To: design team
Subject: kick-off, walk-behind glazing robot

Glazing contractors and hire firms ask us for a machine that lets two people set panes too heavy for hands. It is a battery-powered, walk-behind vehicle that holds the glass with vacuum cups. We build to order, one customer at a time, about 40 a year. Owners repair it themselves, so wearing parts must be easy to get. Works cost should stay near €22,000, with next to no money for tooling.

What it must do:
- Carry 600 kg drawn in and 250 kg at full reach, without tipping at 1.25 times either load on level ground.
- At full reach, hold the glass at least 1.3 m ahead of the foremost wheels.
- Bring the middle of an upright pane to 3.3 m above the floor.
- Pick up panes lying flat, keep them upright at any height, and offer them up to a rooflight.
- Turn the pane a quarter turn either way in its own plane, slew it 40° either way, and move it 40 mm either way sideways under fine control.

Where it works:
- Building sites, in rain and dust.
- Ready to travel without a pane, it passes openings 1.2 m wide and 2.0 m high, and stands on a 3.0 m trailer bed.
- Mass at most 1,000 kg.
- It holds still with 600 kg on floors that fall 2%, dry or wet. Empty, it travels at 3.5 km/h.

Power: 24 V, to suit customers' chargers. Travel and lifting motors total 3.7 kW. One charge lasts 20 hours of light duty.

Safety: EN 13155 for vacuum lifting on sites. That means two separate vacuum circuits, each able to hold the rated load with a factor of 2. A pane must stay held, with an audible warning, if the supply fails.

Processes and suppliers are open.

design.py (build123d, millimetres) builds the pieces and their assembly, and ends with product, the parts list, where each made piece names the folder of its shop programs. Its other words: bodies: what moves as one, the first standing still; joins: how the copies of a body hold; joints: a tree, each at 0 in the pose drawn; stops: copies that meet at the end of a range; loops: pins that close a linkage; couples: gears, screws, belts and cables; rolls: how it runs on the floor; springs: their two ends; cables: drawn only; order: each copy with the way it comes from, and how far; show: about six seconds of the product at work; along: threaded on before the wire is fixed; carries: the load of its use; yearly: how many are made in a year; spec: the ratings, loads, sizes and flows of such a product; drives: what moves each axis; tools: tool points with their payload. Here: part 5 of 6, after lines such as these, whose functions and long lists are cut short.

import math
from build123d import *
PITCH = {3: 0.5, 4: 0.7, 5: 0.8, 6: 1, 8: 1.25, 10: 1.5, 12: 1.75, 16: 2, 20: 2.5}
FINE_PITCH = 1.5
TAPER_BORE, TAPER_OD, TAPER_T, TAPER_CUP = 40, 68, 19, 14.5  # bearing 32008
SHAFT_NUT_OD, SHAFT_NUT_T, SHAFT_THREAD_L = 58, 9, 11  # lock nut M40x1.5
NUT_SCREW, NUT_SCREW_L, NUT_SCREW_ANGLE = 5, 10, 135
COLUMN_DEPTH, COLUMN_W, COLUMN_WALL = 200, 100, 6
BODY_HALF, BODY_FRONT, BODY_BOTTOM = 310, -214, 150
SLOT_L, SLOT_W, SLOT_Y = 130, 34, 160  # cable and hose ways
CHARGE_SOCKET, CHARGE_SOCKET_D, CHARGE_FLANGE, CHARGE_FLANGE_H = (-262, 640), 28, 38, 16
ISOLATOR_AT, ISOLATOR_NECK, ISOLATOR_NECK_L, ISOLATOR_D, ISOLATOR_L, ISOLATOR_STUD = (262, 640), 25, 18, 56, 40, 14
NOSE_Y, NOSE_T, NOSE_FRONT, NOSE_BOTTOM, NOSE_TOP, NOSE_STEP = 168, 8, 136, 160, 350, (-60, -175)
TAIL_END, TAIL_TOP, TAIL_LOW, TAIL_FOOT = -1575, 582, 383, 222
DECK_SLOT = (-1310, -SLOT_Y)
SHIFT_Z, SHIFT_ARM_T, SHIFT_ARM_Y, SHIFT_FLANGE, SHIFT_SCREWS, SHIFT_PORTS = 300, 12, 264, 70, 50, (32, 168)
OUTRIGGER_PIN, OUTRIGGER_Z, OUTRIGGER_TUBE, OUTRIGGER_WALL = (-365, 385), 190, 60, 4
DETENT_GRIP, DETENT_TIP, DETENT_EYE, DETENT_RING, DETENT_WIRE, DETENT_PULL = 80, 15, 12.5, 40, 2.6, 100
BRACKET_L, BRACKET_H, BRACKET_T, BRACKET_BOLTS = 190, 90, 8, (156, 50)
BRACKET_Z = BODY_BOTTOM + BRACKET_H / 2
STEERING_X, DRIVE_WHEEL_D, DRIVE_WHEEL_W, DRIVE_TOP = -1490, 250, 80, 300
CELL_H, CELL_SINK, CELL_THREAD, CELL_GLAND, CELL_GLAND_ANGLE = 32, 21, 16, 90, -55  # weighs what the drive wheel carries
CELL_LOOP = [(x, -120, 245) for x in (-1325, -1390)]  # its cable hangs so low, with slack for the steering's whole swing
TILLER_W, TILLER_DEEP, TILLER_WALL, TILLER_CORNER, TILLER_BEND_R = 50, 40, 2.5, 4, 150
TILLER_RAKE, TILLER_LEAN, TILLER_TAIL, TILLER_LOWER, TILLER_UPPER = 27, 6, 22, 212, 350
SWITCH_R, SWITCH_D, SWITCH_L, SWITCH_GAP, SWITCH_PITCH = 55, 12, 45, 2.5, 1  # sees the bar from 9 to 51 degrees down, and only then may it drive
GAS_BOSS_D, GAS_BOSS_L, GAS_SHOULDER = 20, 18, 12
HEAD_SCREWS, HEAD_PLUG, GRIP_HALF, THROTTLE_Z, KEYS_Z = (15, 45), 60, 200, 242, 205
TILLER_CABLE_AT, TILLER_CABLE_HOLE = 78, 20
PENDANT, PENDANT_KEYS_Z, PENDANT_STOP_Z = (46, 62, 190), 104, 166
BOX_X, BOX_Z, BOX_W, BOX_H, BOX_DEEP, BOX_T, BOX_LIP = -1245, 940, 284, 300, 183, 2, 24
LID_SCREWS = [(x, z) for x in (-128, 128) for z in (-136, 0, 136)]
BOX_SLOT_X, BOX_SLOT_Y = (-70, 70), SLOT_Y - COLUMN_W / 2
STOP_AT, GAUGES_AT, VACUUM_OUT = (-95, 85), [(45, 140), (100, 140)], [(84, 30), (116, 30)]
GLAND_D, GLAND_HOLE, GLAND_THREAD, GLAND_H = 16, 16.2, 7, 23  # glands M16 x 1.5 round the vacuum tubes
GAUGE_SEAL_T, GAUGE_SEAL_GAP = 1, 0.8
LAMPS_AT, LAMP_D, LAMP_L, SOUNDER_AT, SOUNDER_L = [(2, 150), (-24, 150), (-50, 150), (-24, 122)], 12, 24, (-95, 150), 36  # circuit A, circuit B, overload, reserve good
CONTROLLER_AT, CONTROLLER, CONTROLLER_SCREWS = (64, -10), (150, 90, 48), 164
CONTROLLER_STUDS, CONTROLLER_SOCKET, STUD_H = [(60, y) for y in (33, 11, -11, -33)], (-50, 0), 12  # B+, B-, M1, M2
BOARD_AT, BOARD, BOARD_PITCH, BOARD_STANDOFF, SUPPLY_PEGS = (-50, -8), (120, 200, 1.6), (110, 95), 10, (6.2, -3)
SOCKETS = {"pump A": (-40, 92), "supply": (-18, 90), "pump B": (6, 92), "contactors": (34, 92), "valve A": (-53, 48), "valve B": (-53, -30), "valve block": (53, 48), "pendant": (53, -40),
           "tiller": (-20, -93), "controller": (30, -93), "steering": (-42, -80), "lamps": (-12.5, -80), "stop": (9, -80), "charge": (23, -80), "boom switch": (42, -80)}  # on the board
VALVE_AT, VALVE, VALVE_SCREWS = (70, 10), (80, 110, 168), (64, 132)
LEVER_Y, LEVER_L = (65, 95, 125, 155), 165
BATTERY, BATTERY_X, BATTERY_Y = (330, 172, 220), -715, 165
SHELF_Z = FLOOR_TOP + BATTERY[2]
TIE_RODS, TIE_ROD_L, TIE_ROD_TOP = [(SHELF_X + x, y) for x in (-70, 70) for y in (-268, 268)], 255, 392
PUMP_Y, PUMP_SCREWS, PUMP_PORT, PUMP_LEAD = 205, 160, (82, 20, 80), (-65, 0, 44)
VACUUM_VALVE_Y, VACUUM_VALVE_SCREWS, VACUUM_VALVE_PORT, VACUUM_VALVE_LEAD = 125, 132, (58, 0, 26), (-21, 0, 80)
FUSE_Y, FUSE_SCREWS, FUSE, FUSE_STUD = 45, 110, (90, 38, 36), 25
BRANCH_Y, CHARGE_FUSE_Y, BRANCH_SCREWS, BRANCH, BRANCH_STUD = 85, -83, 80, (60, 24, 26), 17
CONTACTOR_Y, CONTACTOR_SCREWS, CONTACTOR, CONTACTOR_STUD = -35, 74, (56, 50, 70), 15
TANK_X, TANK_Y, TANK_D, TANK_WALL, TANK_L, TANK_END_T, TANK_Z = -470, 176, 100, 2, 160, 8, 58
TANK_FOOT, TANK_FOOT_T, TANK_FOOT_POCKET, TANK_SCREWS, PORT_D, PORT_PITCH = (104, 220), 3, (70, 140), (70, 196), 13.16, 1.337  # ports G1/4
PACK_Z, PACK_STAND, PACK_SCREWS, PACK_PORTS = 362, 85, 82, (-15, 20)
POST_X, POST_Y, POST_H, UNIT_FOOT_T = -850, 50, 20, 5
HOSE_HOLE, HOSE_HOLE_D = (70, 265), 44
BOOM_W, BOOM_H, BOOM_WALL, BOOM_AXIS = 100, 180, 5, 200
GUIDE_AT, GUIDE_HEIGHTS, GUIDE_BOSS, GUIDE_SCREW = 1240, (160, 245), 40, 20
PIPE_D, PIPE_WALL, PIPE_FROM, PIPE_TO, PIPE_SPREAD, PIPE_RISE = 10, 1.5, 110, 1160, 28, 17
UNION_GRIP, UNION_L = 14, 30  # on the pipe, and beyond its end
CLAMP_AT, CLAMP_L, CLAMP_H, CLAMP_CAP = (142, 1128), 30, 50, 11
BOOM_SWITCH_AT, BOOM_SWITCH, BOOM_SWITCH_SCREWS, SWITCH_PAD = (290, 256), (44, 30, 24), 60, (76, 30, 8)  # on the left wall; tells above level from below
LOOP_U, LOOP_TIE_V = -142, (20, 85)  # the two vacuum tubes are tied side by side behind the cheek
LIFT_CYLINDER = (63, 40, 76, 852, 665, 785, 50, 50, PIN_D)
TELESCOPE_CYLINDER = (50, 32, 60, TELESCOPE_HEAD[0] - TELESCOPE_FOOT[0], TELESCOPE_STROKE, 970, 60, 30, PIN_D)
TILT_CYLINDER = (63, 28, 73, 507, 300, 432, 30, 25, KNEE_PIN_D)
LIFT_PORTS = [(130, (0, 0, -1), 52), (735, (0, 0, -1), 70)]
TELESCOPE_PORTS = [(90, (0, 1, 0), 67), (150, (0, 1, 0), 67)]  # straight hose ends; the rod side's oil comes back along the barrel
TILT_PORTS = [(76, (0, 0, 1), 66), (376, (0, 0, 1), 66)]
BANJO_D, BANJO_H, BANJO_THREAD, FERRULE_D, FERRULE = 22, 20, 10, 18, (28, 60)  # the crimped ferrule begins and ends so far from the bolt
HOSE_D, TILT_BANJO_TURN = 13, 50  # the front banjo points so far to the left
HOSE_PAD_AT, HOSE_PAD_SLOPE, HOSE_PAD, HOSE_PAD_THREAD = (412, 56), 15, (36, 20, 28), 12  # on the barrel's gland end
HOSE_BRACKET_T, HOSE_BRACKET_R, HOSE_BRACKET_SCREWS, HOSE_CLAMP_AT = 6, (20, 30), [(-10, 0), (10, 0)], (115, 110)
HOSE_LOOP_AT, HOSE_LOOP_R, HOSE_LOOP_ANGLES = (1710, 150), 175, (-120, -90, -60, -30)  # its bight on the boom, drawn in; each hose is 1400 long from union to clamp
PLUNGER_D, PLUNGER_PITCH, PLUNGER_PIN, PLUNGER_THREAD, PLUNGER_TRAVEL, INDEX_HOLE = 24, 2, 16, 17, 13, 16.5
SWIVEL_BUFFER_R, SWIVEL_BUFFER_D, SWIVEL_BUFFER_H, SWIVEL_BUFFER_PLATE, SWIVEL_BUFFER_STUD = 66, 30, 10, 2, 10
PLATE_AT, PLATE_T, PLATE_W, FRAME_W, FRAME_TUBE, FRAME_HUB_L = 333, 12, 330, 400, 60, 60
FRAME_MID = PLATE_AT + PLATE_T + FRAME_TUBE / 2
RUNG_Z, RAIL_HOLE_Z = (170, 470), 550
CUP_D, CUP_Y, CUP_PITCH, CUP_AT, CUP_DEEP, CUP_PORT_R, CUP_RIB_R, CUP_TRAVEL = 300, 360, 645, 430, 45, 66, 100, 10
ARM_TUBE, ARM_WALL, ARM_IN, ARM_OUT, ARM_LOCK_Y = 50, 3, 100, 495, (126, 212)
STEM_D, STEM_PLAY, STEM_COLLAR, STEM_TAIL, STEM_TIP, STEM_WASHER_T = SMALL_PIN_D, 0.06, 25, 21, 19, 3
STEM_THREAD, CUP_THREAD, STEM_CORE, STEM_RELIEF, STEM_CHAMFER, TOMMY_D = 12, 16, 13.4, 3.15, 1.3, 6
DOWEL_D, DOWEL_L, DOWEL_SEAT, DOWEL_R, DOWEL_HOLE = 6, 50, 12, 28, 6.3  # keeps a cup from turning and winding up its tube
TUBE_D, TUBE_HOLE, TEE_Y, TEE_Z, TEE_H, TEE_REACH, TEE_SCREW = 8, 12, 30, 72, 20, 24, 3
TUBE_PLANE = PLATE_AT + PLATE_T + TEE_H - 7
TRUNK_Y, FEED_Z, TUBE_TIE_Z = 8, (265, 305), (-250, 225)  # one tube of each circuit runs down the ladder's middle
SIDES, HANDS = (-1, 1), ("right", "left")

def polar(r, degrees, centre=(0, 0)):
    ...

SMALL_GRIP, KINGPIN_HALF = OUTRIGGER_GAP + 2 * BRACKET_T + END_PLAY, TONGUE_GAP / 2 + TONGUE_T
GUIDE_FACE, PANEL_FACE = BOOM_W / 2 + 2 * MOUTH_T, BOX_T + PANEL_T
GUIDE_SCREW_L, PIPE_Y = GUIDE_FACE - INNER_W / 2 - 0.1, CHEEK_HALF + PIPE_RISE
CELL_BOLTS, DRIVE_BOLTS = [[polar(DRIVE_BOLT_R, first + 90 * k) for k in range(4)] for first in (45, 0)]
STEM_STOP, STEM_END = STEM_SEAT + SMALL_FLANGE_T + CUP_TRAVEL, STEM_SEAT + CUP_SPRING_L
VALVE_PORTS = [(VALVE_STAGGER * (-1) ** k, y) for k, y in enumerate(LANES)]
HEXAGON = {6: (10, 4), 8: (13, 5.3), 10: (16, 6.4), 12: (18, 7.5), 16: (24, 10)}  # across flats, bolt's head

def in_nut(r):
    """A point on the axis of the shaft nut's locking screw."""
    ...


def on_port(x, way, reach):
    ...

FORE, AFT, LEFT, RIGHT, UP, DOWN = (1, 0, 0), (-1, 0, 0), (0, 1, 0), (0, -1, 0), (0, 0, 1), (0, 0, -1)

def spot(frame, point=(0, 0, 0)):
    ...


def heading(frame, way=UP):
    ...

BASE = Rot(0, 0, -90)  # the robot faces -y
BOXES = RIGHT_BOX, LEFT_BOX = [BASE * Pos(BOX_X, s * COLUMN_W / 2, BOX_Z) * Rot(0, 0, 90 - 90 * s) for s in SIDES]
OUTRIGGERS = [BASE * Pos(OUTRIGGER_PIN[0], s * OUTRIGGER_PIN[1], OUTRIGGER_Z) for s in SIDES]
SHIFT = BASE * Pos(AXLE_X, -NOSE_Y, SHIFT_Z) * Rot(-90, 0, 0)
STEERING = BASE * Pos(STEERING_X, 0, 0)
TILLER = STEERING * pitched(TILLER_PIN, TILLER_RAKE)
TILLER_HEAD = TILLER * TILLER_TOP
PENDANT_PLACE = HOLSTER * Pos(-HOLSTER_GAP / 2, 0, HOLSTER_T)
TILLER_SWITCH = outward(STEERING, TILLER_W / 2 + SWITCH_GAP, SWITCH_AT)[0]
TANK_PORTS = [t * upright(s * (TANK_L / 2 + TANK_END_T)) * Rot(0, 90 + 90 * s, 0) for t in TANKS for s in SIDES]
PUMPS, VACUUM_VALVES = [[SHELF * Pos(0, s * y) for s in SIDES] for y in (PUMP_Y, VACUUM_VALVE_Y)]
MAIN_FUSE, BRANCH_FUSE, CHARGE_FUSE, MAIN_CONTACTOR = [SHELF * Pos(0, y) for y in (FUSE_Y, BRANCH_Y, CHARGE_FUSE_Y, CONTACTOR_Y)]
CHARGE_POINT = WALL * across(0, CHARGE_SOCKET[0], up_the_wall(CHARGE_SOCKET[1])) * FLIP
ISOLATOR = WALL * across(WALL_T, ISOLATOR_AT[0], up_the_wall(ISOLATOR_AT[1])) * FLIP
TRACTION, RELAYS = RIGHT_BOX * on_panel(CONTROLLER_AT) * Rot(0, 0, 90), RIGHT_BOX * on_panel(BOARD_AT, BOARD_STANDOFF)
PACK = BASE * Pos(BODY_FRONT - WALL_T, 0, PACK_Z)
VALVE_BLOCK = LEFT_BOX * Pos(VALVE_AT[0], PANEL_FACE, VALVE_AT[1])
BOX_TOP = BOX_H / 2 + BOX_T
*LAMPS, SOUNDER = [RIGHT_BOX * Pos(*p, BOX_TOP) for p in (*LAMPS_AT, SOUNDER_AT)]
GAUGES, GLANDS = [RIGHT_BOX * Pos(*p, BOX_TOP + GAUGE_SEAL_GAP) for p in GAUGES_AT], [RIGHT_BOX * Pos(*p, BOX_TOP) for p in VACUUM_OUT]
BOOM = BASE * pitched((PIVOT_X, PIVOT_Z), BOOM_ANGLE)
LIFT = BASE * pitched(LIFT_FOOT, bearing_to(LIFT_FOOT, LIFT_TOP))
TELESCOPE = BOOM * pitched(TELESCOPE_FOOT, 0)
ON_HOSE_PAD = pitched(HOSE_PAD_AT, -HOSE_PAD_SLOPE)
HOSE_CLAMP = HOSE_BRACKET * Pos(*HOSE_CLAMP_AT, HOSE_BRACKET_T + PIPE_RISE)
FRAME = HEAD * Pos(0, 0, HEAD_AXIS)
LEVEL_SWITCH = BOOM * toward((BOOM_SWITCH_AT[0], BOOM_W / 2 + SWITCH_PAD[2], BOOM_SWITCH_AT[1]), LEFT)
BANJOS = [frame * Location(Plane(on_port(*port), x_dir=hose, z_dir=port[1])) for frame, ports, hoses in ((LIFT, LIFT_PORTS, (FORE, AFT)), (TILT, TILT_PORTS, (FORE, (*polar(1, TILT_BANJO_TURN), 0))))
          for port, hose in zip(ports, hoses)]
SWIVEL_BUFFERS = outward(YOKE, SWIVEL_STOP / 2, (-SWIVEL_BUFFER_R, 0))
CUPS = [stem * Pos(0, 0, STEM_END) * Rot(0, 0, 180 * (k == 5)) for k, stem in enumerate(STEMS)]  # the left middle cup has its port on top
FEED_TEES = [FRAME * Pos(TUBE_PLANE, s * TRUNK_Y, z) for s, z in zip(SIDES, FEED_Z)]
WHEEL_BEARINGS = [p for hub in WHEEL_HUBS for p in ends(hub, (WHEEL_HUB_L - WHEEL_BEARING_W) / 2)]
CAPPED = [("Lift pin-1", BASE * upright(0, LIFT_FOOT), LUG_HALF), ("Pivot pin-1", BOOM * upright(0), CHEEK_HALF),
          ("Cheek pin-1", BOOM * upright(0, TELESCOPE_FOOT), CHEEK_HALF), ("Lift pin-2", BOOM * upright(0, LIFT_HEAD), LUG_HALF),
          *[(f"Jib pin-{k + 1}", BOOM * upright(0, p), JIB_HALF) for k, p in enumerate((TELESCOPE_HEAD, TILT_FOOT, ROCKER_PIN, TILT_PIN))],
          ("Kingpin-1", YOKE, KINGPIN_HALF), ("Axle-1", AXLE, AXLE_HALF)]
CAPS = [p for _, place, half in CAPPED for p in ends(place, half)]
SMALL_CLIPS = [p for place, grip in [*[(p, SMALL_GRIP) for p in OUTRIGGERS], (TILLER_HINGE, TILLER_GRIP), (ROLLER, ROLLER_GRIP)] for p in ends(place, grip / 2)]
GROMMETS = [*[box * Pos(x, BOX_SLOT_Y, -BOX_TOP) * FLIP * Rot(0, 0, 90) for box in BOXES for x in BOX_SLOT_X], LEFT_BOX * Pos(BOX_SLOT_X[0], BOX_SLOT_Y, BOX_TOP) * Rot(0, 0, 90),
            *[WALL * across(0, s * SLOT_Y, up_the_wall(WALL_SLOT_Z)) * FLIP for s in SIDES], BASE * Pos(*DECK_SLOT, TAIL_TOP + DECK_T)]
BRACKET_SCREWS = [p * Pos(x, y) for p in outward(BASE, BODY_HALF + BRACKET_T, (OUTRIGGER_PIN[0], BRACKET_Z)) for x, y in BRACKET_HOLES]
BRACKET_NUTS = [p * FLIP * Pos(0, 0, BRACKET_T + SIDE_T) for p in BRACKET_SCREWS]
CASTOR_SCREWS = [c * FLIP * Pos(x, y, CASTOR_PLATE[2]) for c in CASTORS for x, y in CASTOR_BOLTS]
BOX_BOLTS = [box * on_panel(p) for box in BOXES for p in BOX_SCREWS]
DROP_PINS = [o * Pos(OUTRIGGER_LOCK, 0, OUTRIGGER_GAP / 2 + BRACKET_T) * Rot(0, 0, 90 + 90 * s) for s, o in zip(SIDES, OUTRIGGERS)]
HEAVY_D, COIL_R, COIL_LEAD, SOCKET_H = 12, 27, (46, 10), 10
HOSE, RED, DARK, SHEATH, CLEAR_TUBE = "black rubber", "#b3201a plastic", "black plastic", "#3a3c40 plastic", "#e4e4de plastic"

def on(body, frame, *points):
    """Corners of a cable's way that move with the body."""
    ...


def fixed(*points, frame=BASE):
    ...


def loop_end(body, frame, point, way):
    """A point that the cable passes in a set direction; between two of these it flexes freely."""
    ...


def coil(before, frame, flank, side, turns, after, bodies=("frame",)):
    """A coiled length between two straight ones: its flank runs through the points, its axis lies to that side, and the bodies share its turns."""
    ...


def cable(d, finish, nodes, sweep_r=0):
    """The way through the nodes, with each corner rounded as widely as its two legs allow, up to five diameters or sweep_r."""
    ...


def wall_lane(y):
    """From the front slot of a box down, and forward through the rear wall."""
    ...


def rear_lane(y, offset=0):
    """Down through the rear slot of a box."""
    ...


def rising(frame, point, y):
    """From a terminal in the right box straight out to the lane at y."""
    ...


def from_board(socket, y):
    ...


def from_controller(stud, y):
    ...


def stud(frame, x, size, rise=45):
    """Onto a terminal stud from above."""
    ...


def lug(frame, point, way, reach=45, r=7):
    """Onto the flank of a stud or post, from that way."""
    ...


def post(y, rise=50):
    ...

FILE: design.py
def to_drive(offset, x):
    """From the rear slot of the right box through the deck, and in a slack loop to the steered drive unit."""
    lane, y = DECK_SLOT[0] + offset, -92
    return (fixed((lane, -SLOT_Y, TAIL_TOP + 60), (lane, -SLOT_Y, 262 - offset), (lane - 105, -SLOT_Y - 20, 262 - offset))
            + on("steering", STEERING, (x + 35, y - 75, 335), (x, y, 335), (x, y, DRIVE_BOX_TOP)))


def ferrule(body, k, reach):
    """Into a banjo fitting's ferrule."""
    return on(body, BANJOS[k], *[(FERRULE[1] + n, 0, BANJO_H / 2) for n in (reach, 0)])


def telescope_port(k, reach):
    x, way, out = TELESCOPE_PORTS[k]
    return on("telescope barrel", TELESCOPE, *[on_port(x, way, out + n) for n in (reach, 0)])


def valve_lane(k):
    (x, y), z = VALVE_PORTS[k], BOX_Z + VALVE_AT[1] - VALVE[1] / 2 - 22
    return fixed(*[(BOX_X + VALVE_AT[0] + x, y, z - n) for n in (0, 25)], (BOX_X + BOX_SLOT_X[1], y, BOX_Z - BOX_H / 2)) + wall_lane(y)[1:]


def valve_loop(k):
    """From a rear port of the valve block up through the box's top, toward the boom."""
    y, x, z = COLUMN_W / 2 + LEVER_Y[k], BOX_X + BOX_SLOT_X[0], BOX_Z + VALVE_AT[1] - 10
    return fixed((BOX_X + VALVE_AT[0] - VALVE[0] / 2 - 22, y, z), (x, y, z), (x, y, BOX_Z + BOX_TOP + 70))


def pipe_end(u, s, t, reach):
    """Onto the union at the pipe's end u."""
    u += UNION_L if u == PIPE_TO else -UNION_L
    return on("boom", BOOM, *[(u + n, s * PIPE_Y, BOOM_AXIS + t * PIPE_SPREAD / 2) for n in (reach, 0)])


def tilt_hose(t):
    """From the lower (t = -1) or upper pipe in the free loop to the clamp, and on to the front or rear banjo. The loop's lower leg stays with the boom, and its bight rolls forward."""
    lane = t * PIPE_SPREAD / 2
    bight = [(polar(HOSE_LOOP_R, angle, HOSE_LOOP_AT), polar(1, angle + 90)) for angle in HOSE_LOOP_ANGLES]
    free = [node for (u, v), (du, dv) in bight for node in loop_end("boom", BOOM, (u, HOSE_CLAMP_AT[1] + lane, v), (du, 0, dv))]
    clamped = [node for s in (1, -1) for node in loop_end("tilt barrel", HOSE_CLAMP, (s * CLAMP_L / 2, lane, 0), AFT)]
    lead = loop_end("tilt barrel", BANJOS[3], (FERRULE[1], 0, BANJO_H / 2), AFT) if t < 0 else on("tilt barrel", HOSE_CLAMP, (-90, lane, 0)) + ferrule("tilt barrel", 2, 60)
    return cable(HOSE_D, HOSE, pipe_end(PIPE_TO, 1, t, 120)[::-1] + free + clamped + lead, 160)


def cup_port(k, reach=34):
    return on(f"cup {k + 1}", CUPS[k], *[(0, -CUP_PORT_R - 34 - n, 4) for n in (reach, 0)])


def on_ladder(s, *points):
    """Corners of a tube on the frame, as circuit B (s = 1) has them; circuit A is the same, turned half round."""
    return on("frame", FRAME, *[(x, s * y, s * z) for x, y, z in points])


def from_isolator(s, reach):
    return fixed(*[(s * ISOLATOR_STUD, 0, -ISOLATOR_L - STUD_H - n) for n in (0, reach)], frame=ISOLATOR)


def from_box_top(place, length, reach=35):
    """Off the underside of a lamp, sounder or button."""
    return fixed((0, 0, -length), (0, 0, -length - reach), frame=place)


def lanyard(k):
    s, (x, y) = SIDES[k], OUTRIGGER_PIN
    return cable(1.5, "zinc steel", on(f"{HANDS[k]} drop pin", DROP_PINS[k], *[(-s * u, (DETENT_RING - DETENT_WIRE) / 2, z) for u, z in ((DETENT_RING / 2, DETENT_EYE), (75, 25))])
                 + fixed((x + 150, s * (y - 25), BRACKET_Z - 30), *[(x + BRACKET_BOLTS[0] / 2, s * (BODY_HALF + BRACKET_T + HEXAGON[10][1] + n), BRACKET_Z + BRACKET_BOLTS[1] / 2) for n in (25, 0)]), 25)


PLUS_POST, MINUS_POST, LINK_POST = BATTERY_Y + POST_Y, -BATTERY_Y - POST_Y, BATTERY_Y - POST_Y
FUSE_IN, BRANCH_IN, POST_Z = (-FUSE_STUD, 0, FUSE[2] + STUD_H / 2), (-BRANCH_STUD, 0, BRANCH[2] + STUD_H / 2), SHELF_Z + POST_H / 2
DRIVE_BOX_TOP = DRIVE_WHEEL_D / 2 + 105

POWER = [
    cable(HEAVY_D, DARK, post(-LINK_POST)[::-1] + fixed((POST_X - 115, -70, 450), (POST_X - 115, 70, 450)) + post(LINK_POST)),
    cable(HEAVY_D, RED, post(PLUS_POST, 95)[::-1] + stud(MAIN_FUSE, -FUSE_STUD, FUSE, 62)),
    cable(HEAVY_D, RED, from_isolator(-1, 70) + fixed((-630, 235, 515)) + stud(MAIN_FUSE, FUSE_STUD, FUSE, 76)),
    cable(HEAVY_D, RED, from_isolator(1, 90) + fixed((-600, 262, 535)) + stud(MAIN_CONTACTOR, CONTACTOR_STUD, CONTACTOR, 70)),
    cable(HEAVY_D, RED, stud(MAIN_CONTACTOR, -CONTACTOR_STUD, CONTACTOR, 50)[::-1] + fixed((-560, -160, 515), (-450, -190, 437)) + fixed((-PACK_STAND - 30, -190, 75), frame=PACK)),
    cable(HEAVY_D, DARK, lug(BASE, (POST_X, MINUS_POST, POST_Z), RIGHT, 58, 10)[::-1] + fixed((-740, -290, 440), (-440, -290, 425)) + fixed((-PACK_STAND, -292, 0), (-PACK_STAND, -245, 0), frame=PACK)),
    cable(HEAVY_D, RED, from_controller(0, -190) + wall_lane(-190) + fixed((-860, -130, 600)) + lug(MAIN_CONTACTOR, (-CONTACTOR_STUD, 0, CONTACTOR[2] + STUD_H / 2), AFT, 90)),
    cable(HEAVY_D, DARK, from_controller(1, -204) + wall_lane(-204) + post(MINUS_POST, 150)),
    *[cable(HEAVY_D, DARK, from_controller(2 + k, y) + rear_lane(y) + to_drive(offset, x)) for k, (y, offset, x) in enumerate(((-168, 10, 12), (-154, -8, -12)))],
    cable(4, RED, lug(MAIN_CONTACTOR, (CONTACTOR_STUD, 0, CONTACTOR[2] + STUD_H / 2), FORE, 60)[::-1] + lug(BRANCH_FUSE, (BRANCH_STUD, 0, BRANCH[2] + STUD_H / 2), FORE, 58)),
    cable(6, RED, lug(MAIN_FUSE, FUSE_IN, (-1, -1, 0), 45)[::-1] + lug(CHARGE_FUSE, BRANCH_IN, AFT, 60)),
    cable(6, RED, fixed((6, 0, -30), (6, 0, -110), frame=CHARGE_POINT) + fixed((-740, -215, 585)) + stud(CHARGE_FUSE, BRANCH_STUD, BRANCH, 130)),
    cable(6, DARK, fixed((-6, 0, -30), (-6, 0, -125), frame=CHARGE_POINT) + fixed((-935, -260, 560)) + lug(BASE, (POST_X, MINUS_POST, POST_Z), AFT, 70, 10)),
]
SIGNALS = [
    cable(4, RED, rising(RELAYS, (SOCKETS["supply"][0], SOCKETS["supply"][1] + 3, BOARD[2] + SOCKET_H), -139) + wall_lane(-139) + fixed((-760, -70, 560), (-700, 70, 550)) + stud(BRANCH_FUSE, -BRANCH_STUD, BRANCH, 60)),
    cable(4, DARK, rising(RELAYS, (SOCKETS["supply"][0], SOCKETS["supply"][1] - 3, BOARD[2] + SOCKET_H), -110) + fixed((-1250, -111, 845))
          + lug(TRACTION, (*CONTROLLER_STUDS[1], CONTROLLER[2] + STUD_H / 2), FORE, 20)),
    cable(6, SHEATH, from_board("pump A", -178) + wall_lane(-178) + fixed((-790, -180, 560)) + lug(PUMPS[0], PUMP_LEAD, AFT, 60, 0)),
    cable(6, SHEATH, from_board("pump B", -132) + wall_lane(-132) + fixed((-770, -80, 590), (-760, 190, 560)) + lug(PUMPS[1], PUMP_LEAD, AFT, 50, 0)),
    cable(8, SHEATH, from_board("valve A", -147) + wall_lane(-147) + lug(VACUUM_VALVES[0], VACUUM_VALVE_LEAD, UP, 110, 0)),
    cable(8, SHEATH, from_board("valve B", -124) + wall_lane(-124) + fixed((-750, -70, 605)) + lug(VACUUM_VALVES[1], VACUUM_VALVE_LEAD, UP, 110, 0)),
    cable(5, SHEATH, from_board("contactors", -116) + wall_lane(-116) + fixed((-780, -90, 520)) + lug(MAIN_CONTACTOR, (-CONTACTOR[0] / 2, 0, 55), AFT, 50, 0)),
    cable(5, SHEATH, from_board("contactors", -110) + wall_lane(-110) + fixed((-640, -110, 590)) + lug(PACK, (-PACK_STAND - 30, -155, 75), AFT, 110, 0)),
    cable(5, SHEATH, from_board("charge", -104) + wall_lane(-104) + fixed((-940, -104, 695), (-930, -250, 690)) + fixed((0, -7, -110), (0, -7, -30), frame=CHARGE_POINT)),
    cable(5, SHEATH, from_board("stop", -STOP_AT[1] - COLUMN_W / 2) + from_box_top(RIGHT_BOX * Pos(*STOP_AT, BOX_TOP), 45)[::-1]),
    *[cable(4, SHEATH, from_board("lamps", -SOUNDER_AT[1] - COLUMN_W / 2) + from_box_top(place, length)[::-1]) for place, length in [*[(p, LAMP_L) for p in LAMPS], (SOUNDER, SOUNDER_L)]],
    cable(7, SHEATH, from_board("controller", -150) + rising(TRACTION, (CONTROLLER_SOCKET[0], 14, CONTROLLER[2] + STUD_H), -150)[::-1]),
    cable(6, SHEATH, rising(TRACTION, (CONTROLLER_SOCKET[0], -14, CONTROLLER[2] + STUD_H), -181) + rear_lane(-181) + to_drive(-24, 0)),
    cable(5, SHEATH, from_board("steering", -120) + fixed((-1270, -120, 825)) + rear_lane(-120, -7) + fixed((DECK_SLOT[0] - 40, -SLOT_Y, TAIL_TOP + 60), (DECK_SLOT[0] - 40, -SLOT_Y, 360), *CELL_LOOP)
          + on("steering", STEERING, *[(*polar(CELL_GLAND + n, CELL_GLAND_ANGLE), DRIVE_TOP + CELL_H / 2) for n in (60, 0)])),
    cable(4, SHEATH, from_board("steering", -112) + fixed((-1270, -112, 825)) + rear_lane(-112, -7) + fixed((-1400, -150, 690)) + on("steering", TILLER_SWITCH, (0, 0, SWITCH_L + 60), (0, 0, SWITCH_L)), 50),
    cable(9, SHEATH, from_board("valve block", -130) + fixed((-1265, -130, 850)) + rear_lane(-130, 7) + fixed((-1335, -90, 700), (-1335, 90, 700)) + rear_lane(130)[::-1]
          + lug(VALVE_BLOCK, (-VALVE[0] / 2, 73, -40), AFT, 45, 0)),
    cable(5, SHEATH, from_board("boom switch", -140) + fixed((-1265, -140, 850)) + rear_lane(-140, 7) + fixed((-1350, -100, 688), (-1350, 120, 688)) + rear_lane(SLOT_Y)[::-1]
          + fixed((BOX_X + BOX_SLOT_X[0], SLOT_Y, BOX_Z + BOX_TOP + 40)) + loop_end("chassis", BASE, (-1420, SLOT_Y + 10, 1200), (-3, 0, 2))
          + [node for n in (330, 0) for node in loop_end("boom", LEVEL_SWITCH, (-BOOM_SWITCH[0] / 2 - n, 0, BOOM_SWITCH[2] - 7), FORE)], 110),
    cable(9, DARK, from_board("tiller", -196) + rear_lane(-196) + fixed((-1385, -170, 670), (-1425, -70, 760))
          + on("tiller", TILLER, (110, 0, TILLER_CABLE_AT - 16), (-11, 0, TILLER_CABLE_AT + 3), (0, 0, TILLER_LOWER + 28)) + on("tiller", TILLER_HEAD, (0, 0, -HEAD_PLUG))),
    cable(8, DARK, coil(from_board("pendant", -210) + rear_lane(-210) + fixed((-1325, -212, 690)), BASE, [(-1370, -215, 680), (-1530, -175, 720), (-1650, -90, 860)], RIGHT, 24,
                        on("tiller", PENDANT_PLACE, (0, -70, 20), (0, -60, PENDANT[2] + 65), (0, 0, PENDANT[2] + 65), (0, 0, PENDANT[2] + 30)), ("chassis", "tiller")), 90),
]
OIL = [
    *[cable(HOSE_D, HOSE, valve_lane(4 + k) + fixed((-700, 150 + 25 * k, 630), (-500, y + 40, 560)) + lug(PACK, (-PACK_STAND - 85, y, 35), AFT, 95, 0)) for k, y in enumerate(PACK_PORTS)],
    cable(HOSE_D, HOSE, valve_lane(0) + on("lift barrel", LIFT, (330, 105, 20), (290, 60, -62)) + ferrule("lift barrel", 0, 50)),
    cable(HOSE_D, HOSE, valve_lane(1) + on("lift barrel", LIFT, (410, 120, 0), (370, 70, -80)) + ferrule("lift barrel", 1, 260)),
    *[cable(HOSE_D, HOSE, valve_lane(2 + k) + fixed((-700, 100 + 20 * k, 620), (-520, 90 + 18 * k, 540), (-500, 90 + 18 * k, 340), (-370, HOSE_HOLE[0] + 8 * s, HOSE_HOLE[1]), (-150, HOSE_HOLE[0] + 8 * s, HOSE_HOLE[1]))
            + lug(SHIFT, (-45, 0, SHIFT_PORTS[k]), AFT, 100 - 30 * k, 0)) for k, s in enumerate(SIDES)],
    *[cable(HOSE_D, HOSE, valve_loop(k) + fixed((-1430 - 15 * k, 100 + 16 * k, 1290)) + on("boom", BOOM, (20, 100 + 16 * k, 120)) + telescope_port(k, 55 + 16 * k), 110) for k in range(2)],
    *[cable(HOSE_D, HOSE, valve_loop(2 + k) + fixed((-1500 - 15 * k, 125 + 16 * k, 1290)) + pipe_end(PIPE_FROM, 1, t, -200 - 25 * k), 120) for k, t in enumerate(SIDES)],
    *[tilt_hose(t) for t in SIDES],
]


def vacuum_circuit(k):
    """Pump, reservoir, valve, gauge and the loop to the boom's pipe; A is the right set, B the left."""
    s, u, lane = SIDES[k], LOOP_U - SIDES[k] * TRUNK_Y, -158 - 10 * k
    outer, inner = (TANK_PORTS[2 * k + n] for n in (1 - k, k))
    rear_port = (-VACUUM_VALVE_PORT[0], *VACUUM_VALVE_PORT[1:])
    return [
        cable(TUBE_D, CLEAR_TUBE, lug(PUMPS[k], PUMP_PORT, FORE, 45, 0)[::-1] + fixed((0, 150, 18), (0, 26, 18), frame=outer)),
        cable(TUBE_D, CLEAR_TUBE, lug(VACUUM_VALVES[k], VACUUM_VALVE_PORT, FORE, 50, 0)[::-1] + fixed((0, 80, 18), (0, 26, 18), frame=inner)),
        cable(TUBE_D, CLEAR_TUBE, from_box_top(GAUGES[k], 42, 38) + fixed((-1230, lane, 930)) + wall_lane(lane)
              + fixed((-780, -110, 615), (-765, s * VACUUM_VALVE_Y, 520))[1 - k:] + lug(VACUUM_VALVES[k], rear_port, AFT, 60, 0)),
        cable(TUBE_D, CLEAR_TUBE, fixed((0, -6.5, -36), (0, -40, -36), frame=GAUGES[k]) + fixed(*[(0, 0, z) for z in (GAUGE_SEAL_GAP - 36, -GLAND_THREAD - 1)], frame=GLANDS[k])
              + loop_end("chassis", GLANDS[k], (0, 0, GLAND_H + 4), UP) + [node for v in LOOP_TIE_V for node in loop_end("boom", BOOM, (u, -PIPE_Y, v), UP)]
              + pipe_end(PIPE_FROM, -1, s, u - PIPE_FROM + UNION_L), 90),
    ]


def jib_tube(s, sag, end):
    """From a pipe's front end in coils along the jib and over the wrist, to its feed tee on the frame."""
    v = BOOM_AXIS + s * PIPE_SPREAD / 2
    flank = [(PIPE_TO + UNION_L + 10, -PIPE_Y, v), (1310, -PIPE_Y - 2, v - 0.5 * sag), (1500, -PIPE_Y + 4, v - sag), (1740, -PIPE_Y - 6, v - 0.6 * sag), (BOOM.inverse() * FRAME * Pos(*end)).position]
    to_tee = on("frame", FEED_TEES[s > 0], (-TEE_REACH - 60, 0, 0), (-TEE_REACH, 0, 0))
    return cable(TUBE_D, CLEAR_TUBE, coil(pipe_end(PIPE_TO, -1, s, 0)[:1], BOOM, flank, RIGHT, 26, to_tee, ("boom", "jib", "jib", "knuckle")))


def end_cup_tube(k):
    """From a tee along the ladder's middle, and across behind the outer rung to an end cup on the other side."""
    s, end, x = -SIDES[k % 2], (1, -1)[k // 2], FRAME_MID - FRAME_TUBE / 2 - 7  # s = 1 for circuit B
    if end == s:
        start = [(TEE_Y, TEE_Z + TEE_REACH), (TEE_Y, TEE_Z + TEE_REACH + 14), (TRUNK_Y, RUNG_Z[0] - 44)]
    else:  # round the hub
        start = [(TEE_Y, TEE_Z - TEE_REACH), (TEE_Y, 38), (52, 12), (52, -20), (TRUNK_Y, -90)]
    cross = x - 6 - 6 * s
    trunk = on_ladder(s, *[(TUBE_PLANE, y, z) for y, z in start]) + on("frame", FRAME, *[(u, s * TRUNK_Y, end * z) for u, z in ((TUBE_PLANE, 365), (cross, 420), (cross, RUNG_Z[1]))])
    flank = [(x, 80, 470), (x, 205, 465), (380, 295, 465), (420, 340, 490)] if k < 2 else [(x, 65, -510), (x, 130, -605), (345, 205, -715), (395, 300, -785)]
    return cable(TUBE_D, CLEAR_TUBE, coil(trunk, FRAME, [(u, -s * y, z) for u, y, z in flank], AFT, 9 if k < 2 else 11, cup_port(k, (45, 70)[k // 2])))


def middle_cup_tube(s):
    flank = [(TUBE_PLANE, s * 230, s * 90), (360, s * 270, s * 130), (395, s * 320, s * 180)]
    from_tee = on_ladder(s, *[(TUBE_PLANE, y, TEE_Z) for y in (TEE_Y + TEE_REACH, FRAME_W / 2 + 12)])
    return cable(TUBE_D, CLEAR_TUBE, coil(from_tee, FRAME, flank, (-1, -s, s), 4, cup_port(4 + (s > 0), 105)))


# Each circuit has the two end cups of one side and the middle cup of the other, so that the pane's middle lies inside either three
VACUUM = [
    *vacuum_circuit(0), *vacuum_circuit(1), jib_tube(1, 28, (200, -75, 250)), jib_tube(-1, 58, (215, -95, 195)),
    *[end_cup_tube(k) for k in range(4)], *[middle_cup_tube(s) for s in SIDES],
]

# What is made and what is bought

YELLOW, BLUE, GREY, BLACK = "#f7a600 paint", "#1565c8 paint", "#45494e paint", "#1c1d1f paint"
S355, S235, DC01, C45, PIN_STEEL = "structural steel S355", "mild steel S235", "steel DC01", "steel C45", "alloy steel 42CrMo4"
MADE = [
    (S355, YELLOW, "Floor, Side plate, Rear wall, Front wall, Keel, Keel web, Front brace, Rear brace, Floor rib, Battery chock, Nose plate, Bumper, Window backing, Axle housing, Column, Column cap, Pivot boss, Tail plate, Nut plate, "
                   "Tail end, Tail floor, Deck, Headstock, Steering stop, Outrigger bracket, Outrigger lug, Outrigger stop, Outrigger arm, Outrigger cap, Hinge boss, Castor foot, Outer boom, Boom tail side, "
                   "Cheek shim, Cheek, Lift lug, Lifting bar, Mouth plate, Mouth bridge, Guide boss, Clamp pad, Switch pad, Wrist boss, Rocker plate, Rocker web, Link tie, "
                   "Knuckle side, Knuckle face, Upper tongue, Lower tongue, Swivel stop, Stop web, Yoke index plate, Yoke stop plate, Yoke disc, Spindle, Centre plate, Rotation stop, Frame hub, Rail, Inner rung, "
                   "Outer rung, End sleeve, End arm, Middle arm, Stem guide"),
    (S235, YELLOW, "Boom tail cap, Tail weight, Crush tube"),
    (PIN_STEEL, YELLOW, "Curved link"),  # quenched and tempered plate
    (S355, GREY, "Inner boom, Inner boom cap, Jib plate"),
    (S355, BLACK, "Axle collar, Shift arm, Drive flange, Steering shaft, Tiller hub, Tiller fork, Tiller stop"),
    (S235, BLACK, "Window plate, Tiller bar, Tiller eye, Gas spring boss, Pendant holster, Holster side, Tank shell, Tank end, Tank foot"),
    (S235, GREY, "Ballast slab"),
    (DC01, BLUE, "Cover top, Right bevel, Left bevel, Cover skirt, Cover front, Hood, Hood side"),
    (DC01, "#2e3033 paint", "Box shell, Box bottom, Control top, Valve top, Box sill, Box lid"),
    ("foam", "black rubber", "Lid gasket"),  # closed-cell EPDM, self-adhesive
    (S235, "zinc steel", "Control panel, Valve panel, Battery shelf, Pin cap, Pin spacer, Boom pipe"),
    (PIN_STEEL, "chrome", "Pivot pin, Cheek pin, Lift pin, Jib pin, Kingpin, Knee pin, Hinge pin, Tiller pin, Roller pin"),
    (C45, "zinc steel", "Roller"),
    (C45, "chrome", "Cup stem"),
    (DC01, "zinc steel", "Pad shim, Castor shim"),
    ("hardened shaft steel", "chrome", "Axle"),
    ("acetal (POM)", "black plastic", "Wear pad"),
    ("stainless steel 304", "stainless steel", "Cup spring"),
    ("FR4", "green", "Relay board"),
    (S235, GREY, "Hose bracket"),
]
STANDARD = {  # screws in tapped holes, and the cups' stems and dowels, go in with threadlocker
    "Window screw": "ISO7380 M8x12", "Head screw": "ISO7380 M8x20", "Cover screw": "ISO7380 M5x8", "Lid screw": "ISO7380 M5x10", "Cap screw": "ISO10642 M8x20",
    "Ballast bolt": "ISO4017 M16x90", "Bracket bolt": "ISO4017 M10x25", "Drive bolt": "ISO4017 M10x25", "Pack bolt": "ISO4017 M10x20", "Shift bolt": "ISO4017 M8x20",
    "Castor bolt": "ISO4017 M8x20", "Box bolt": "ISO4017 M6x16", "Shelf screw": "ISO4762 M5x10", "Panel screw": "ISO4762 M5x10", "Tank screw": "ISO4762 M5x8",
    "Clamp screw": "ISO4762 M6x40", "Tee screw": "ISO4762 M3x25", "Board screw": "ISO4762 M3x6", "Switch screw": "ISO4762 M5x12", "Hose bracket screw": "ISO4762 M6x16",
    "Cell screw": "ISO4762 M10x25", "Rail bolt": "ISO4017 M10x80", "Rail nut": "ISO7040 M10",
    "Shift nut": "ISO7040 M16", "Bracket nut": "ISO7040 M10", "Tie nut": "ISO7040 M8", "Stem nut": "ISO7040 M12",
    "Cup dowel": f"ISO2338 {DOWEL_D}x{DOWEL_L}", "Nut screw": f"ISO4026 M{NUT_SCREW}x{NUT_SCREW_L}", "Tie rod": f"ROD M8x{TIE_ROD_L}", "Clinch nut": "CLINCH M5",
}


def thread(male, d, start, end, pitch=None):
    return {"male": male, "d": d, "pitch": pitch or PITCH[d], "from": list(start), "to": list(end)}


def axial(male, d, start, end, pitch=None):
    return thread(male, d, (0, 0, start), (0, 0, end), pitch)


def bought(name, material, finish, grams, *threads, **more):
    return {"bought": name, "material": material, "finish": finish, "grams": grams, **({"threads": list(threads)} if threads else {}), **more}


def cylinder_pieces(name, size, barrel_grams, rod_grams, ports=(), pad_holes=()):
    unit = f"hydraulic cylinder {size[0]}/{size[1]} x {size[4]}, eyes with PTFE-lined bushes, holding valve, ports G1/4, {'tapped pad, ' if pad_holes else ''}210 bar"
    threads = [thread(False, PORT_D, on_port(x, way, reach), on_port(x, way, reach - BANJO_THREAD - 2), PORT_PITCH) for x, way, reach in ports]
    threads += [thread(False, 6, *[spot(ON_HOSE_PAD, (x, y, z)) for z in (0, -HOSE_PAD_THREAD)]) for x, y in pad_holes]
    return {f"{name} barrel": bought(unit, "steel", "#33363a paint", barrel_grams, *threads), f"{name} rod": bought(unit, "steel, hard chromed", "chrome", rod_grams)}


DRIVE = "geared wheel motor 24 V 1.5 kW, 30:1, with spring brake, speed sensor and 250 x 80 polyurethane wheel"
WHEEL = "solid tyre wheel 4.00-8 on bolted steel rim with hub, 950 kg"
CASTOR = "heavy-duty swivel castor, orange polyurethane wheel 100 x 40 with iron centre, plate 100 x 85, 450 kg"
SHIFT_UNIT = "hydraulic cylinder 32/20 x 100, front flange, rod end M16, with pilot check valve, 210 bar"
GAS_UNIT = "gas spring with eyes 8/18, stroke 80, length 245, 300 N"
TILLER_UNIT = "tiller head 24 V with butterfly throttle, belly switch, key switch, function keys and battery gauge"
PENDANT_UNIT = "wired pendant, eight buttons and a red emergency stop 24 V 6 A, with 5 m of coiled fourteen-core cable"
PLUNGER = "index plunger M24x2 short, hardened pin 16, travel 13, spring return, no rest position"
CUP = "vacuum suction cup 300 mm, non-marking EPDM on aluminium, with filter and tap, 4.2 kN at 60 kPa"
CLAMP = "twin pipe clamp DIN 3015-3 for 10 mm pipe"
HOSE_CLAMP_UNIT = "twin hose clamp for 13 mm hose, smooth inside"
STOP = "emergency stop, red mushroom head for a 22 mm hole, with panel seal, IP65, one normally closed contact 24 V 6 A"
CHARGE = "charging socket 24 V 30 A with sunk sleeves, pilot contact and push-on cap, panel mount M28"
BATTERY_SWITCH = "battery isolator 24 V 250 A with push-on knob, panel mount M25"
PROXIMITY = "inductive proximity switch M12x1 x 45, 4 mm, PNP, 24 V, with nut"
SOUNDER_UNIT = "piezo panel sounder for a 22 mm hole, with panel seal, IP65, 3 to 30 V, 95 dB"
DETENT_PIN = "detent pin 16 x 80 with ring and lanyard, stainless, 121 kN in double shear"
WIRE_LOCK = "wire lock pin 10 x 70 with spring clip"
GAUGE = "panel vacuum gauge 40, -1 to 0 bar, front IP65, with flat seal, ring nut and tee"
GLAND = "nylon gland M16 x 1.5 with seal for an 8 mm tube and lock nut, IP68"
BUFFER = "stop buffer 30 x 10, polyurethane 90 Shore A bonded to a steel plate with stud M8 x 10"
LINED = "mild steel strip with sintered bronze and PTFE lining"
BEARING = "bearing steel 100Cr6"
UNITS = {
    **cylinder_pieces("Lift", LIFT_CYLINDER, 10300, 8700, LIFT_PORTS), **cylinder_pieces("Telescope", TELESCOPE_CYLINDER, 8200, 7500), **cylinder_pieces("Tilt", TILT_CYLINDER, 6500, 4400, TILT_PORTS, HOSE_BRACKET_SCREWS),
    "Banjo fitting": bought("banjo hose end G1/4 with hollow bolt, bonded seals and crimped ferrule, 250 bar", "steel", "zinc steel", 110, axial(True, PORT_D, 0, -BANJO_THREAD, PORT_PITCH)),
    "Shift barrel": bought(SHIFT_UNIT, "steel", BLACK, 1400, *[thread(False, 8, (s * SHIFT_SCREWS / 2, t * SHIFT_SCREWS / 2, 0), (s * SHIFT_SCREWS / 2, t * SHIFT_SCREWS / 2, 14)) for s in SIDES for t in SIDES]),
    "Shift rod": bought(SHIFT_UNIT, "steel, hard chromed", "chrome", 700, axial(True, 16, NOSE_Y - SHIFT_ARM_Y - 3, NOSE_Y - SHIFT_ARM_Y - SHIFT_ARM_T - 22)),
    "Power pack": bought("hydraulic power pack 24 V 2.2 kW, 6 l/min at 180 bar, relief 200 bar, 3.5 l tank, filter and starter contactor", "aluminium", "#55595e paint", 17000,
                         *[thread(False, 10, (0, s * PACK_SCREWS / 2, 0), (-18, s * PACK_SCREWS / 2, 0)) for s in SIDES]),
    "Valve block": bought("directional valve block, 210 bar, four 4/3 sections with throttles, port relief 60 bar on the telescope's push side, hand levers, lever switch and solenoids 24 V 30 W", "cast iron", "#55595e paint", 7000,
                          *[thread(False, 8, (0, y - PANEL_FACE, VALVE[1] / 2 + 30), (0, y - PANEL_FACE, VALVE[1] / 2 + 16)) for y in LEVER_Y]),
    "Valve lever": bought("valve hand lever M8", "steel", "zinc steel", 110, axial(True, 8, 0, -12)),
    "Drive housing": bought(DRIVE, "cast iron", BLACK, 10000, *[thread(False, 10, (x, y, DRIVE_TOP), (x, y, DRIVE_TOP - 16)) for x, y in CELL_BOLTS]),
    "Load cell": bought("flange load cell 140 x 32, 10 kN, with amplifier and changeover limit contact 24 V 3 A, set to 800 N", "steel", "nickel", 3000,
                        *[thread(False, 10, (x, y, CELL_H), (x, y, CELL_H - CELL_THREAD)) for x, y in DRIVE_BOLTS]),
    "Boom switch": bought("inclination switch 24 V, IP67, two relay contacts 3 A: one closed from level down, the other from level up", "aluminium", "black plastic", 90),
    "Tiller switch": bought(PROXIMITY, "brass", "nickel", 22, axial(True, SWITCH_D, 0.5, SWITCH_L - 8, SWITCH_PITCH)),
    "Tiller switch nut": bought(PROXIMITY, "brass", "nickel", 4, axial(False, SWITCH_D, 0, 4, SWITCH_PITCH)),
    "Drive motor": bought(DRIVE, "steel", "#55595e paint", 11000), "Drive wheel": bought(DRIVE, "polyurethane", "black rubber", 5000),
    "Tyre": bought(WHEEL, "rubber NR", "black rubber", 10500), "Rim": bought(WHEEL, "steel", "#9a9ea3 paint", 4800),
    "Bearing spacer": bought("spacer sleeve 45 x 53 x 51", "steel", "zinc steel", 240),
    "Wheel bearing outer": bought("ball bearing 6009-2RS, 45 x 75 x 16", BEARING, "ground steel", 150),
    "Wheel bearing inner": bought("ball bearing 6009-2RS, 45 x 75 x 16", BEARING, "ground steel", 95),
    "Taper cup": bought("taper roller bearing 32008, 40 x 68 x 19", BEARING, "ground steel", 89),
    "Taper cone": bought("taper roller bearing 32008, 40 x 68 x 19", BEARING, "ground steel", 181),
    "Grease shield": bought("sheet steel grease shield for bearing 32008, 40 x 67.4 x 0.3", "steel", "zinc steel", 6),  # its lip is drawn flat
    "Shaft nut": bought("slotted lock nut M40x1.5, tapped for a radial locking screw M5", "steel", "blackened steel", 85, axial(False, TAPER_BORE, 0, SHAFT_NUT_T, FINE_PITCH),
                        thread(False, NUT_SCREW, in_nut(TAPER_BORE / 2), in_nut(SHAFT_NUT_OD / 2))),
    "Castor plate": bought(CASTOR, "zinc steel", "zinc steel", 500), "Castor fork": bought(CASTOR, "zinc steel", BLACK, 450), "Castor wheel": bought(CASTOR, "polyurethane", "#e8861a plastic", 900),
    "Gas spring tube": bought(GAS_UNIT, "mild steel S235", "black paint", 98), "Gas spring rod": bought(GAS_UNIT, "steel C35", "chrome", 68),
    "Tiller head": bought(TILLER_UNIT, "pa6", "black plastic", 2000, *[thread(False, 8, (0, TILLER_W / 2 - TILLER_WALL, -down), (0, 0, -down)) for down in HEAD_SCREWS]),
    "Tiller throttle": bought(TILLER_UNIT, "pa6", "#f0561c plastic", 60), "Tiller keys": bought(TILLER_UNIT, "rubber NBR", "#f0561c plastic", 30), "Belly button": bought(TILLER_UNIT, "pa6", "red plastic", 50),

    "Pendant": bought(PENDANT_UNIT, "pa6", "#f0561c plastic", 450), "Pendant stop": bought(PENDANT_UNIT, "pa6", "red plastic", 20),
    "Battery": bought("sealed lead-acid battery 12 V 120 Ah", "lead and PP", "#30343a plastic", 34000),
    "Charge socket": bought(CHARGE, "pa6", "black plastic", 45, axial(True, CHARGE_SOCKET_D, -0.5, -16, FINE_PITCH)),
    "Charge socket nut": bought(CHARGE, "pa6", "black plastic", 4, axial(False, CHARGE_SOCKET_D, 0, 6, FINE_PITCH)),
    "Charge cap": bought(CHARGE, "TPE", "red plastic", 6),
    "Isolator": bought(BATTERY_SWITCH, "pa6", "black plastic", 230, axial(True, ISOLATOR_NECK, 0.5, ISOLATOR_NECK_L, FINE_PITCH)),
    "Isolator nut": bought(BATTERY_SWITCH, "brass", "nickel", 20, axial(False, ISOLATOR_NECK, 0, 6, FINE_PITCH)), "Isolator knob": bought(BATTERY_SWITCH, "pa6", "red plastic", 14),
    "Main fuse": bought("fuse holder with 250 A strip fuse", "pa6", "black plastic", 120),
    "Branch fuse": bought("fuse holder with 15 A strip fuse", "pa6", "black plastic", 45),
    "Charge fuse": bought("fuse holder with 30 A strip fuse", "pa6", "black plastic", 45),
    "Main contactor": bought("contactor 24 V 250 A, coil 12 W", "pa6", "black plastic", 450),
    **{name: bought(f"panel indicator lamp 12 mm, {colour} LED, with panel seal, IP65, 9 to 30 V", "brass", f"{colour} plastic", 12, axial(True, LAMP_D, -0.5, -14, SWITCH_PITCH))
       for name, colour in (("Vacuum lamp", "red"), ("Overload lamp", "yellow"), ("Reserve lamp", "green"))},
    "Lamp nut": bought("thin panel nut M12x1, 15 across flats", "brass", "nickel", 2, axial(False, LAMP_D, 0, 2.5, SWITCH_PITCH)),
    "Sounder": bought(SOUNDER_UNIT, "pa6", "black plastic", 25, axial(True, 22, -0.5, -13, FINE_PITCH)), "Sounder nut": bought(SOUNDER_UNIT, "pa6", "grey plastic", 4, axial(False, 22, 0, 6, FINE_PITCH)),
    "Traction controller": bought("traction controller 24 V 120 A with brake output, dead-man input and full-speed input, creeping while that is dead", "aluminium", "black plastic", 700),
    "Vacuum pump": bought("diaphragm vacuum pump 24 V 60 W, 30 l/min, to 85 kPa, with check valve, intake filter and water trap", "aluminium", "aluminium", 1900),
    "Vacuum valve": bought("vacuum valve unit: filter, bistable 3/2 solenoid valve 24 V 8 W with two position contacts, top-up switch 75 kPa, changeover alarm switch 70 kPa", "aluminium", "aluminium", 560),
    "Tank elbow": bought("push-in elbow G1/4 for 8 mm tube", "brass", "nickel", 22, axial(True, PORT_D, 0, -TANK_END_T, PORT_PITCH)),
    "Tube tee": bought("push-in tee for 8 mm tube, with mounting hole", "PBT", "#d8d8d4 plastic", 15),
    "Feed tee": bought("push-in tee for 8 mm tube", "PBT", "#d8d8d4 plastic", 9),
    "Tube tie": bought("cable tie 4.8 x 100", "pa6", "black plastic", 0.5, flexible=True),
    "Tube adaptor": bought("straight adaptor, cutting ring ISO 8434-1 L10 to push-in collet for 8 mm tube", "brass", "nickel", 42),
    "Pipe union": bought("straight cutting-ring union ISO 8434-1 L10, 315 bar", "steel", "zinc steel", 55),
    "Stop button": bought(STOP, "pa6", "red plastic", 56, axial(True, 22, -0.5, -13, FINE_PITCH)), "Stop button nut": bought(STOP, "pa6", "grey plastic", 4, axial(False, 22, 0, 6, FINE_PITCH)),
    "Vacuum gauge": bought(GAUGE, "steel", "chrome", 70, axial(True, 40, -0.5, -14, FINE_PITCH)), "Gauge nut": bought(GAUGE, "pa6", "black plastic", 4, axial(False, 40, 0, 6, FINE_PITCH)),
    "Gauge seal": bought(GAUGE, "rubber EPDM", "black rubber", 0.6),
    "Tube gland": bought(GLAND, "pa6", "light grey plastic", 6.4, axial(True, GLAND_D, 0, -GLAND_THREAD, FINE_PITCH)), "Gland nut": bought(GLAND, "pa6", "light grey plastic", 1.3, axial(False, GLAND_D, 0, 5, FINE_PITCH)),
    "Swivel buffer plate": bought(BUFFER, "zinc steel", "zinc steel", 15, axial(True, 8, 0, -SWIVEL_BUFFER_STUD)), "Swivel buffer": bought(BUFFER, "polyurethane", "black rubber", 7),
    "Cup backing": bought(CUP, "aluminium", "aluminium", 1050, axial(False, CUP_THREAD, 0, STEM_TIP + 1)),
    "Cup pad": bought(CUP, "rubber EPDM", "#c9c6cc plastic", 1000), "Cup filter": bought(CUP, "PE", "#55555a plastic", 4), "Cup tap": bought(CUP, "pa6", "red plastic", 3),
    "Plunger body": bought(PLUNGER, "zinc steel", "zinc steel", 67, axial(True, PLUNGER_D, -1, -PLUNGER_THREAD, PLUNGER_PITCH)),
    "Plunger knob": bought(PLUNGER, "steel pin, blackened, with a pa6 knob", "black", 105),
    "Clamp base": bought(CLAMP, "PP", "#b4b8bc plastic", 20), "Clamp cap": bought(CLAMP, "PP", "#b4b8bc plastic", 14),
    "Hose clamp base": bought(HOSE_CLAMP_UNIT, "PP", "black plastic", 19), "Hose clamp cap": bought(HOSE_CLAMP_UNIT, "PP", "black plastic", 11),
    "Guide screw": bought("set screw M20x30 with nylon tip and locking patch", "steel", "zinc steel", 55, axial(True, GUIDE_SCREW, 0, -24)),
    "Shoulder screw": bought("socket shoulder screw ISO 7379, shoulder 8 x 12, thread M6 x 11", "steel", "blackened steel", 12, axial(True, 6, -GAS_SHOULDER, -GAS_SHOULDER - 11)),
    "Standoff": bought("male-female hexagon standoff M3 x 10 + 4.5, 5.5 across flats, brass", "brass", "brass", 2, axial(True, 3, 0, -4.5), axial(False, 3, BOARD_STANDOFF, 3)),
    "Cross pin": bought("slotted spring pin ISO 8752 10 x 60, heavy duty, 70.16 kN", "spring steel", "oiled spring steel", 21.99),
    "Circlip 20": bought("shaft circlip DIN 471 20 x 1.2, groove 19 x 1.3", "spring steel", "zinc steel", 1.3, flexible=True),
    "Circlip 25": bought("shaft circlip DIN 471 25 x 1.2, groove 23.9 x 1.3", "spring steel", "zinc steel", 1.9, flexible=True),
    "Ballast washer": bought("large washer ISO 7093 M16 x 50", "steel", "zinc steel", 41),
    "Stem washer": bought("large washer ISO 7093 M12 x 37", "steel", "zinc steel", 22),
    "Pivot bush": bought("flanged composite bush 40 x 44 x 26, flange 52", LINED, "tin-plated steel", 61),
    "Wrist bush": bought("flanged composite bush 30 x 34 x 26, flange 42", LINED, "tin-plated steel", 46),
    "Small bush": bought("flanged composite bush 20 x 23 x 16.5, flange 30", LINED, "tin-plated steel", 16),
    "Link bush": bought("wrapped composite bush 25 x 28 x 12", LINED, "tin-plated steel", 12),
    "Axle bush": bought("wrapped composite bush 45 x 50 x 40", LINED, "tin-plated steel", 115),
    "Axle wiper": bought("rod wiper 45 x 55 x 7, pressed in", "rubber NBR", "black rubber", 14),
    "Drop pin": bought(DETENT_PIN, "stainless steel", "stainless steel", 169), "Drop pin ring": bought(DETENT_PIN, "stainless steel", "stainless steel", 4.9),
    "Arm lock pin": bought(WIRE_LOCK, "steel", "zinc steel", 52), "Arm lock clip": bought(WIRE_LOCK, "spring steel", "zinc steel", 6, flexible=True),
    "Arm plug": bought("tube end plug for tube 50 x 50 x 3", "polyethylene", "black plastic", 15),
    "Grommet": bought("oval rubber grommet for a slot 130 x 34", "rubber EPDM", "black rubber", 18),
    "Tube grommet": bought("open rubber grommet for a 12 mm hole, bore 9", "rubber EPDM", "black rubber", 0.6),
    "Tiller grommet": bought("open rubber grommet for a 20 mm hole, bore 17", "rubber EPDM", "black rubber", 1.1),
    "Hose grommet": bought("open rubber grommet for a 44 mm hole, bore 38", "rubber EPDM", "black rubber", 4),
}
PIECES = {name: {"folder": name.lower().replace(" ", "_"), "material": material, "finish": finish} for material, finish, names in MADE for name in names.split(", ")}
PIECES |= {name: {"bought": size, "finish": "zinc steel"} for name, size in STANDARD.items()} | UNITS


# Order of assembly. Each step also says which body takes the copy, and what it is joined to.

bodies, joins = {"chassis": []}, []


def numbered(name, *numbers):
    return [f"{name}-{n}" for n in numbers]


def put(body, names, way=UP, travel=0, frame=BASE, **joined):
    """A step. names: a copy, a group or a list; for a unit that moves, {copy: body} in place of both."""
    members = body if isinstance(body, dict) else {name: body for name in ([names] if isinstance(names, str) else names)}
    for name, owner in members.items():
        if not name.startswith("@"):
            bodies.setdefault(owner, []).append(name)
    for how, others in joined.items():
        joins.extend([name, other, how] for name in members for other in ([others] if isinstance(others, str) else others))
    return {"put": list(members), **({"from": heading(frame, way), "travel": travel} if travel else {})}


def join(how, *pairs):
    joins.extend([a, b, how] for a, b in pairs)


def group(name, *steps):
    return {"group": name, "steps": list(steps)}


def each(body, name, places, travel, numbers=None, **joined):
    """Steps that bring copies in along their own axes."""
    return [put(body, f"{name}-{n}", UP, travel, places[n - 1], **joined) for n in numbers or range(1, len(places) + 1)]


def both(body, name, travel, frame=BASE, first=1, **joined):
    """Steps that bring a right and a left copy in from their sides."""
    return [put(body, f"{name}-{first + k}", way, travel, frame, **joined) for k, way in enumerate((RIGHT, LEFT))]


def caps(body, k, numbers=(1, 2)):
    numbers = [2 * k + n for n in numbers]
    return [*each(body, "Pin cap", CAPS, 15, numbers), *each(body, "Cap screw", CAPS, 25, numbers)]


def pin_in(body, k):
    name, place, half = CAPPED[k]
    return [put(body, name, UP, 2 * half + 5, place), *caps(body, k)]


def clipped(body, pin, place, grip, clip, clips, first):
    return [put(body, pin, UP, grip + 15, place), *each(body, clip, clips, 8, (first, first + 1), snap=pin)]


def spacers(body, first, frame, *moves):
    return [by_path(put(body, f"Pin spacer-{first + k}"), frame, *[(x, s * y, z) for x, y, z in moves]) for k, s in enumerate(SIDES)]


def by_path(step, frame, *moves):
    """A step whose copy comes round corners; the moves lead from its place outward."""
    return step | {"path": [[round(v, 4) for v in (frame * Pos(*move)).position - frame.position] for move in moves]}


def wheel_steps(k):
    hand, way, body = HANDS[k], (RIGHT, LEFT)[k], f"{HANDS[k]} wheel"
    rings = [put({f"Wheel bearing outer-{n}": body, f"Wheel bearing inner-{n}": "axle"}, None, UP, 30, WHEEL_BEARINGS[n - 1]) for n in (2 * k + 1, 2 * k + 2)]
    join("press", *[(f"Wheel bearing outer-{n}", f"Rim-{k + 1}") for n in (2 * k + 1, 2 * k + 2)])
    return [group(body, put(body, [f"Rim-{k + 1}", f"Tyre-{k + 1}"]), rings[1], put("axle", f"Bearing spacer-{k + 1}", way, 80), rings[0]),
            put(body, f"@{body}", way, 110), *caps("axle", 9, [k + 1])]


def outrigger_steps(k):
    hand, way, n, four = HANDS[k], (RIGHT, LEFT)[k], k + 1, range(4 * k + 1, 4 * k + 5)
    body, arm, bracket, lugs = f"{hand} outrigger", f"Outrigger arm-{n}", f"Outrigger bracket-{n}", numbered("Outrigger lug", 2 * n - 1, 2 * n)
    return [group(f"{hand} bracket", put("chassis", bracket), put("chassis", lugs, way, 20, weld=bracket),
                  put("chassis", f"Outrigger stop-{n}", way, 80, weld=[bracket, *lugs])),
            put("chassis", f"@{hand} bracket", way, 30), *each("chassis", "Bracket bolt", BRACKET_SCREWS, 30, four), *each("chassis", "Bracket nut", BRACKET_NUTS, 20, four),
            group(body, put(body, arm), put(body, f"Outrigger cap-{2 * n - 1}", FORE, 10, weld=arm), put(body, f"Outrigger cap-{2 * n}", AFT, 10, weld=arm),
                  put(body, f"Hinge boss-{n}", UP, 65, weld=arm), put(body, f"Castor foot-{n}", DOWN, 20, weld=arm), put(body, f"Castor shim-{n}", DOWN, 10),
                  put({f"Castor plate-{n}": body, f"Castor fork-{n}": f"{hand} castor", f"Castor wheel-{n}": f"{hand} castor wheel"}, None, DOWN, 20),
                  *each(body, "Castor bolt", CASTOR_SCREWS, 22, four)),
            put(body, f"@{body}", way, 80), *clipped("chassis", f"Hinge pin-{n}", OUTRIGGERS[k], SMALL_GRIP, "Circlip 20", SMALL_CLIPS, 2 * n - 1),
            put(f"{hand} drop pin", [f"Drop pin-{n}", f"Drop pin ring-{n}"], UP, DETENT_PULL)]


def tank_steps(k):
    shell, foot, plates = f"Tank shell-{k + 1}", f"Tank foot-{k + 1}", (2 * k + 1, 2 * k + 2)
    return [group(f"{HANDS[k]} tank", put("chassis", shell), *both("chassis", "Tank end", 10, first=plates[0], weld=shell),
                  put("chassis", foot, DOWN, 10, weld=numbered("Tank end", *plates)), *each("chassis", "Tank elbow", TANK_PORTS, 12, plates)),
            put("chassis", f"@{HANDS[k]} tank", UP, 560), put("chassis", numbered("Tank screw", *range(4 * k + 1, 4 * k + 5)), UP, 15)]


def box_sills(k):
    return numbered("Box sill", 2 * k + 1, 2 * k + 2)


def box_steps(k, top, panel):
    shell, box = f"Box shell-{k + 1}", BOXES[k]
    return [group(f"{HANDS[k]} box", put("chassis", shell), put("chassis", f"Box bottom-{k + 1}", DOWN, 10, weld=shell), put("chassis", top, UP, 10, weld=shell),
                  *[by_path(put("chassis", f"Clinch nut-{6 * k + n + 1}", press=shell), box, (0, -8, 0), (-x / 3, 0, 0), (0, 40, 0)) for n, (x, _) in enumerate(LID_SCREWS)],
                  *[put("chassis", sill, LEFT, 15, box, weld=[shell, end]) for sill, end in zip(box_sills(k), (f"Box bottom-{k + 1}", top))],
                  *each("chassis", "Grommet", GROMMETS, 15, (2 * k + 1, 2 * k + 2), press=f"Box bottom-{k + 1}")),
            put("chassis", f"@{HANDS[k]} box", LEFT, 50, box), put("chassis", panel, LEFT, 190, box), *each("chassis", "Box bolt", BOX_BOLTS, 20, range(4 * k + 1, 4 * k + 5))]


def cup_steps(n):
    body = f"cup {n}"
    return [group(body, put(body, [f"Cup backing-{n}", f"Cup pad-{n}", f"Cup filter-{n}", f"Cup tap-{n}"]), put(body, f"Cup stem-{n}", AFT, 25, FRAME),
                  put(body, f"Cup dowel-{n}", AFT, 20, FRAME, press=f"Cup backing-{n}")),
            put("frame", f"Cup spring-{n}", FORE, 20, FRAME), put(body, f"@{body}", FORE, STEM_END + STEM_TAIL + 10, FRAME),
            put(body, f"Stem washer-{n}", AFT, 25, FRAME), put(body, f"Stem nut-{n}", AFT, 25, FRAME)]


def buffer_steps(n):
    """The pad comes bonded to its plate."""
    plate, place = f"Swivel buffer plate-{n}", SWIVEL_BUFFERS[n - 1]
    return [group(f"buffer {n}", put("knuckle", plate), put("knuckle", f"Swivel buffer-{n}", UP, 10, place, glue=plate)), put("knuckle", f"@buffer {n}", UP, 15, place)]


def bushes(body, name, places, numbers, boss):
    return each(body, name, places, 30, numbers, press=boss)


def arm_group(k):
    """A cup's arm with its stem guide, which is reamed for the bushes after welding."""
    arm, guide = CUP_ARMS[k], f"Stem guide-{k + 1}"
    return group(f"arm {k + 1}", put("frame", arm), put("frame", guide, AFT, ARM_TUBE + 5, FRAME, weld=arm))


def link_steps(k):
    link, hand = f"Curved link-{k + 1}", HANDS[k]
    join("press", (link, "Link tie-1"))
    return [group(f"{hand} link", put("links", link), put("links", numbered("Link bush", k + 1, k + 3), RIGHT, 15, press=link)), put("links", f"@{hand} link", (RIGHT, LEFT)[k], 15)]
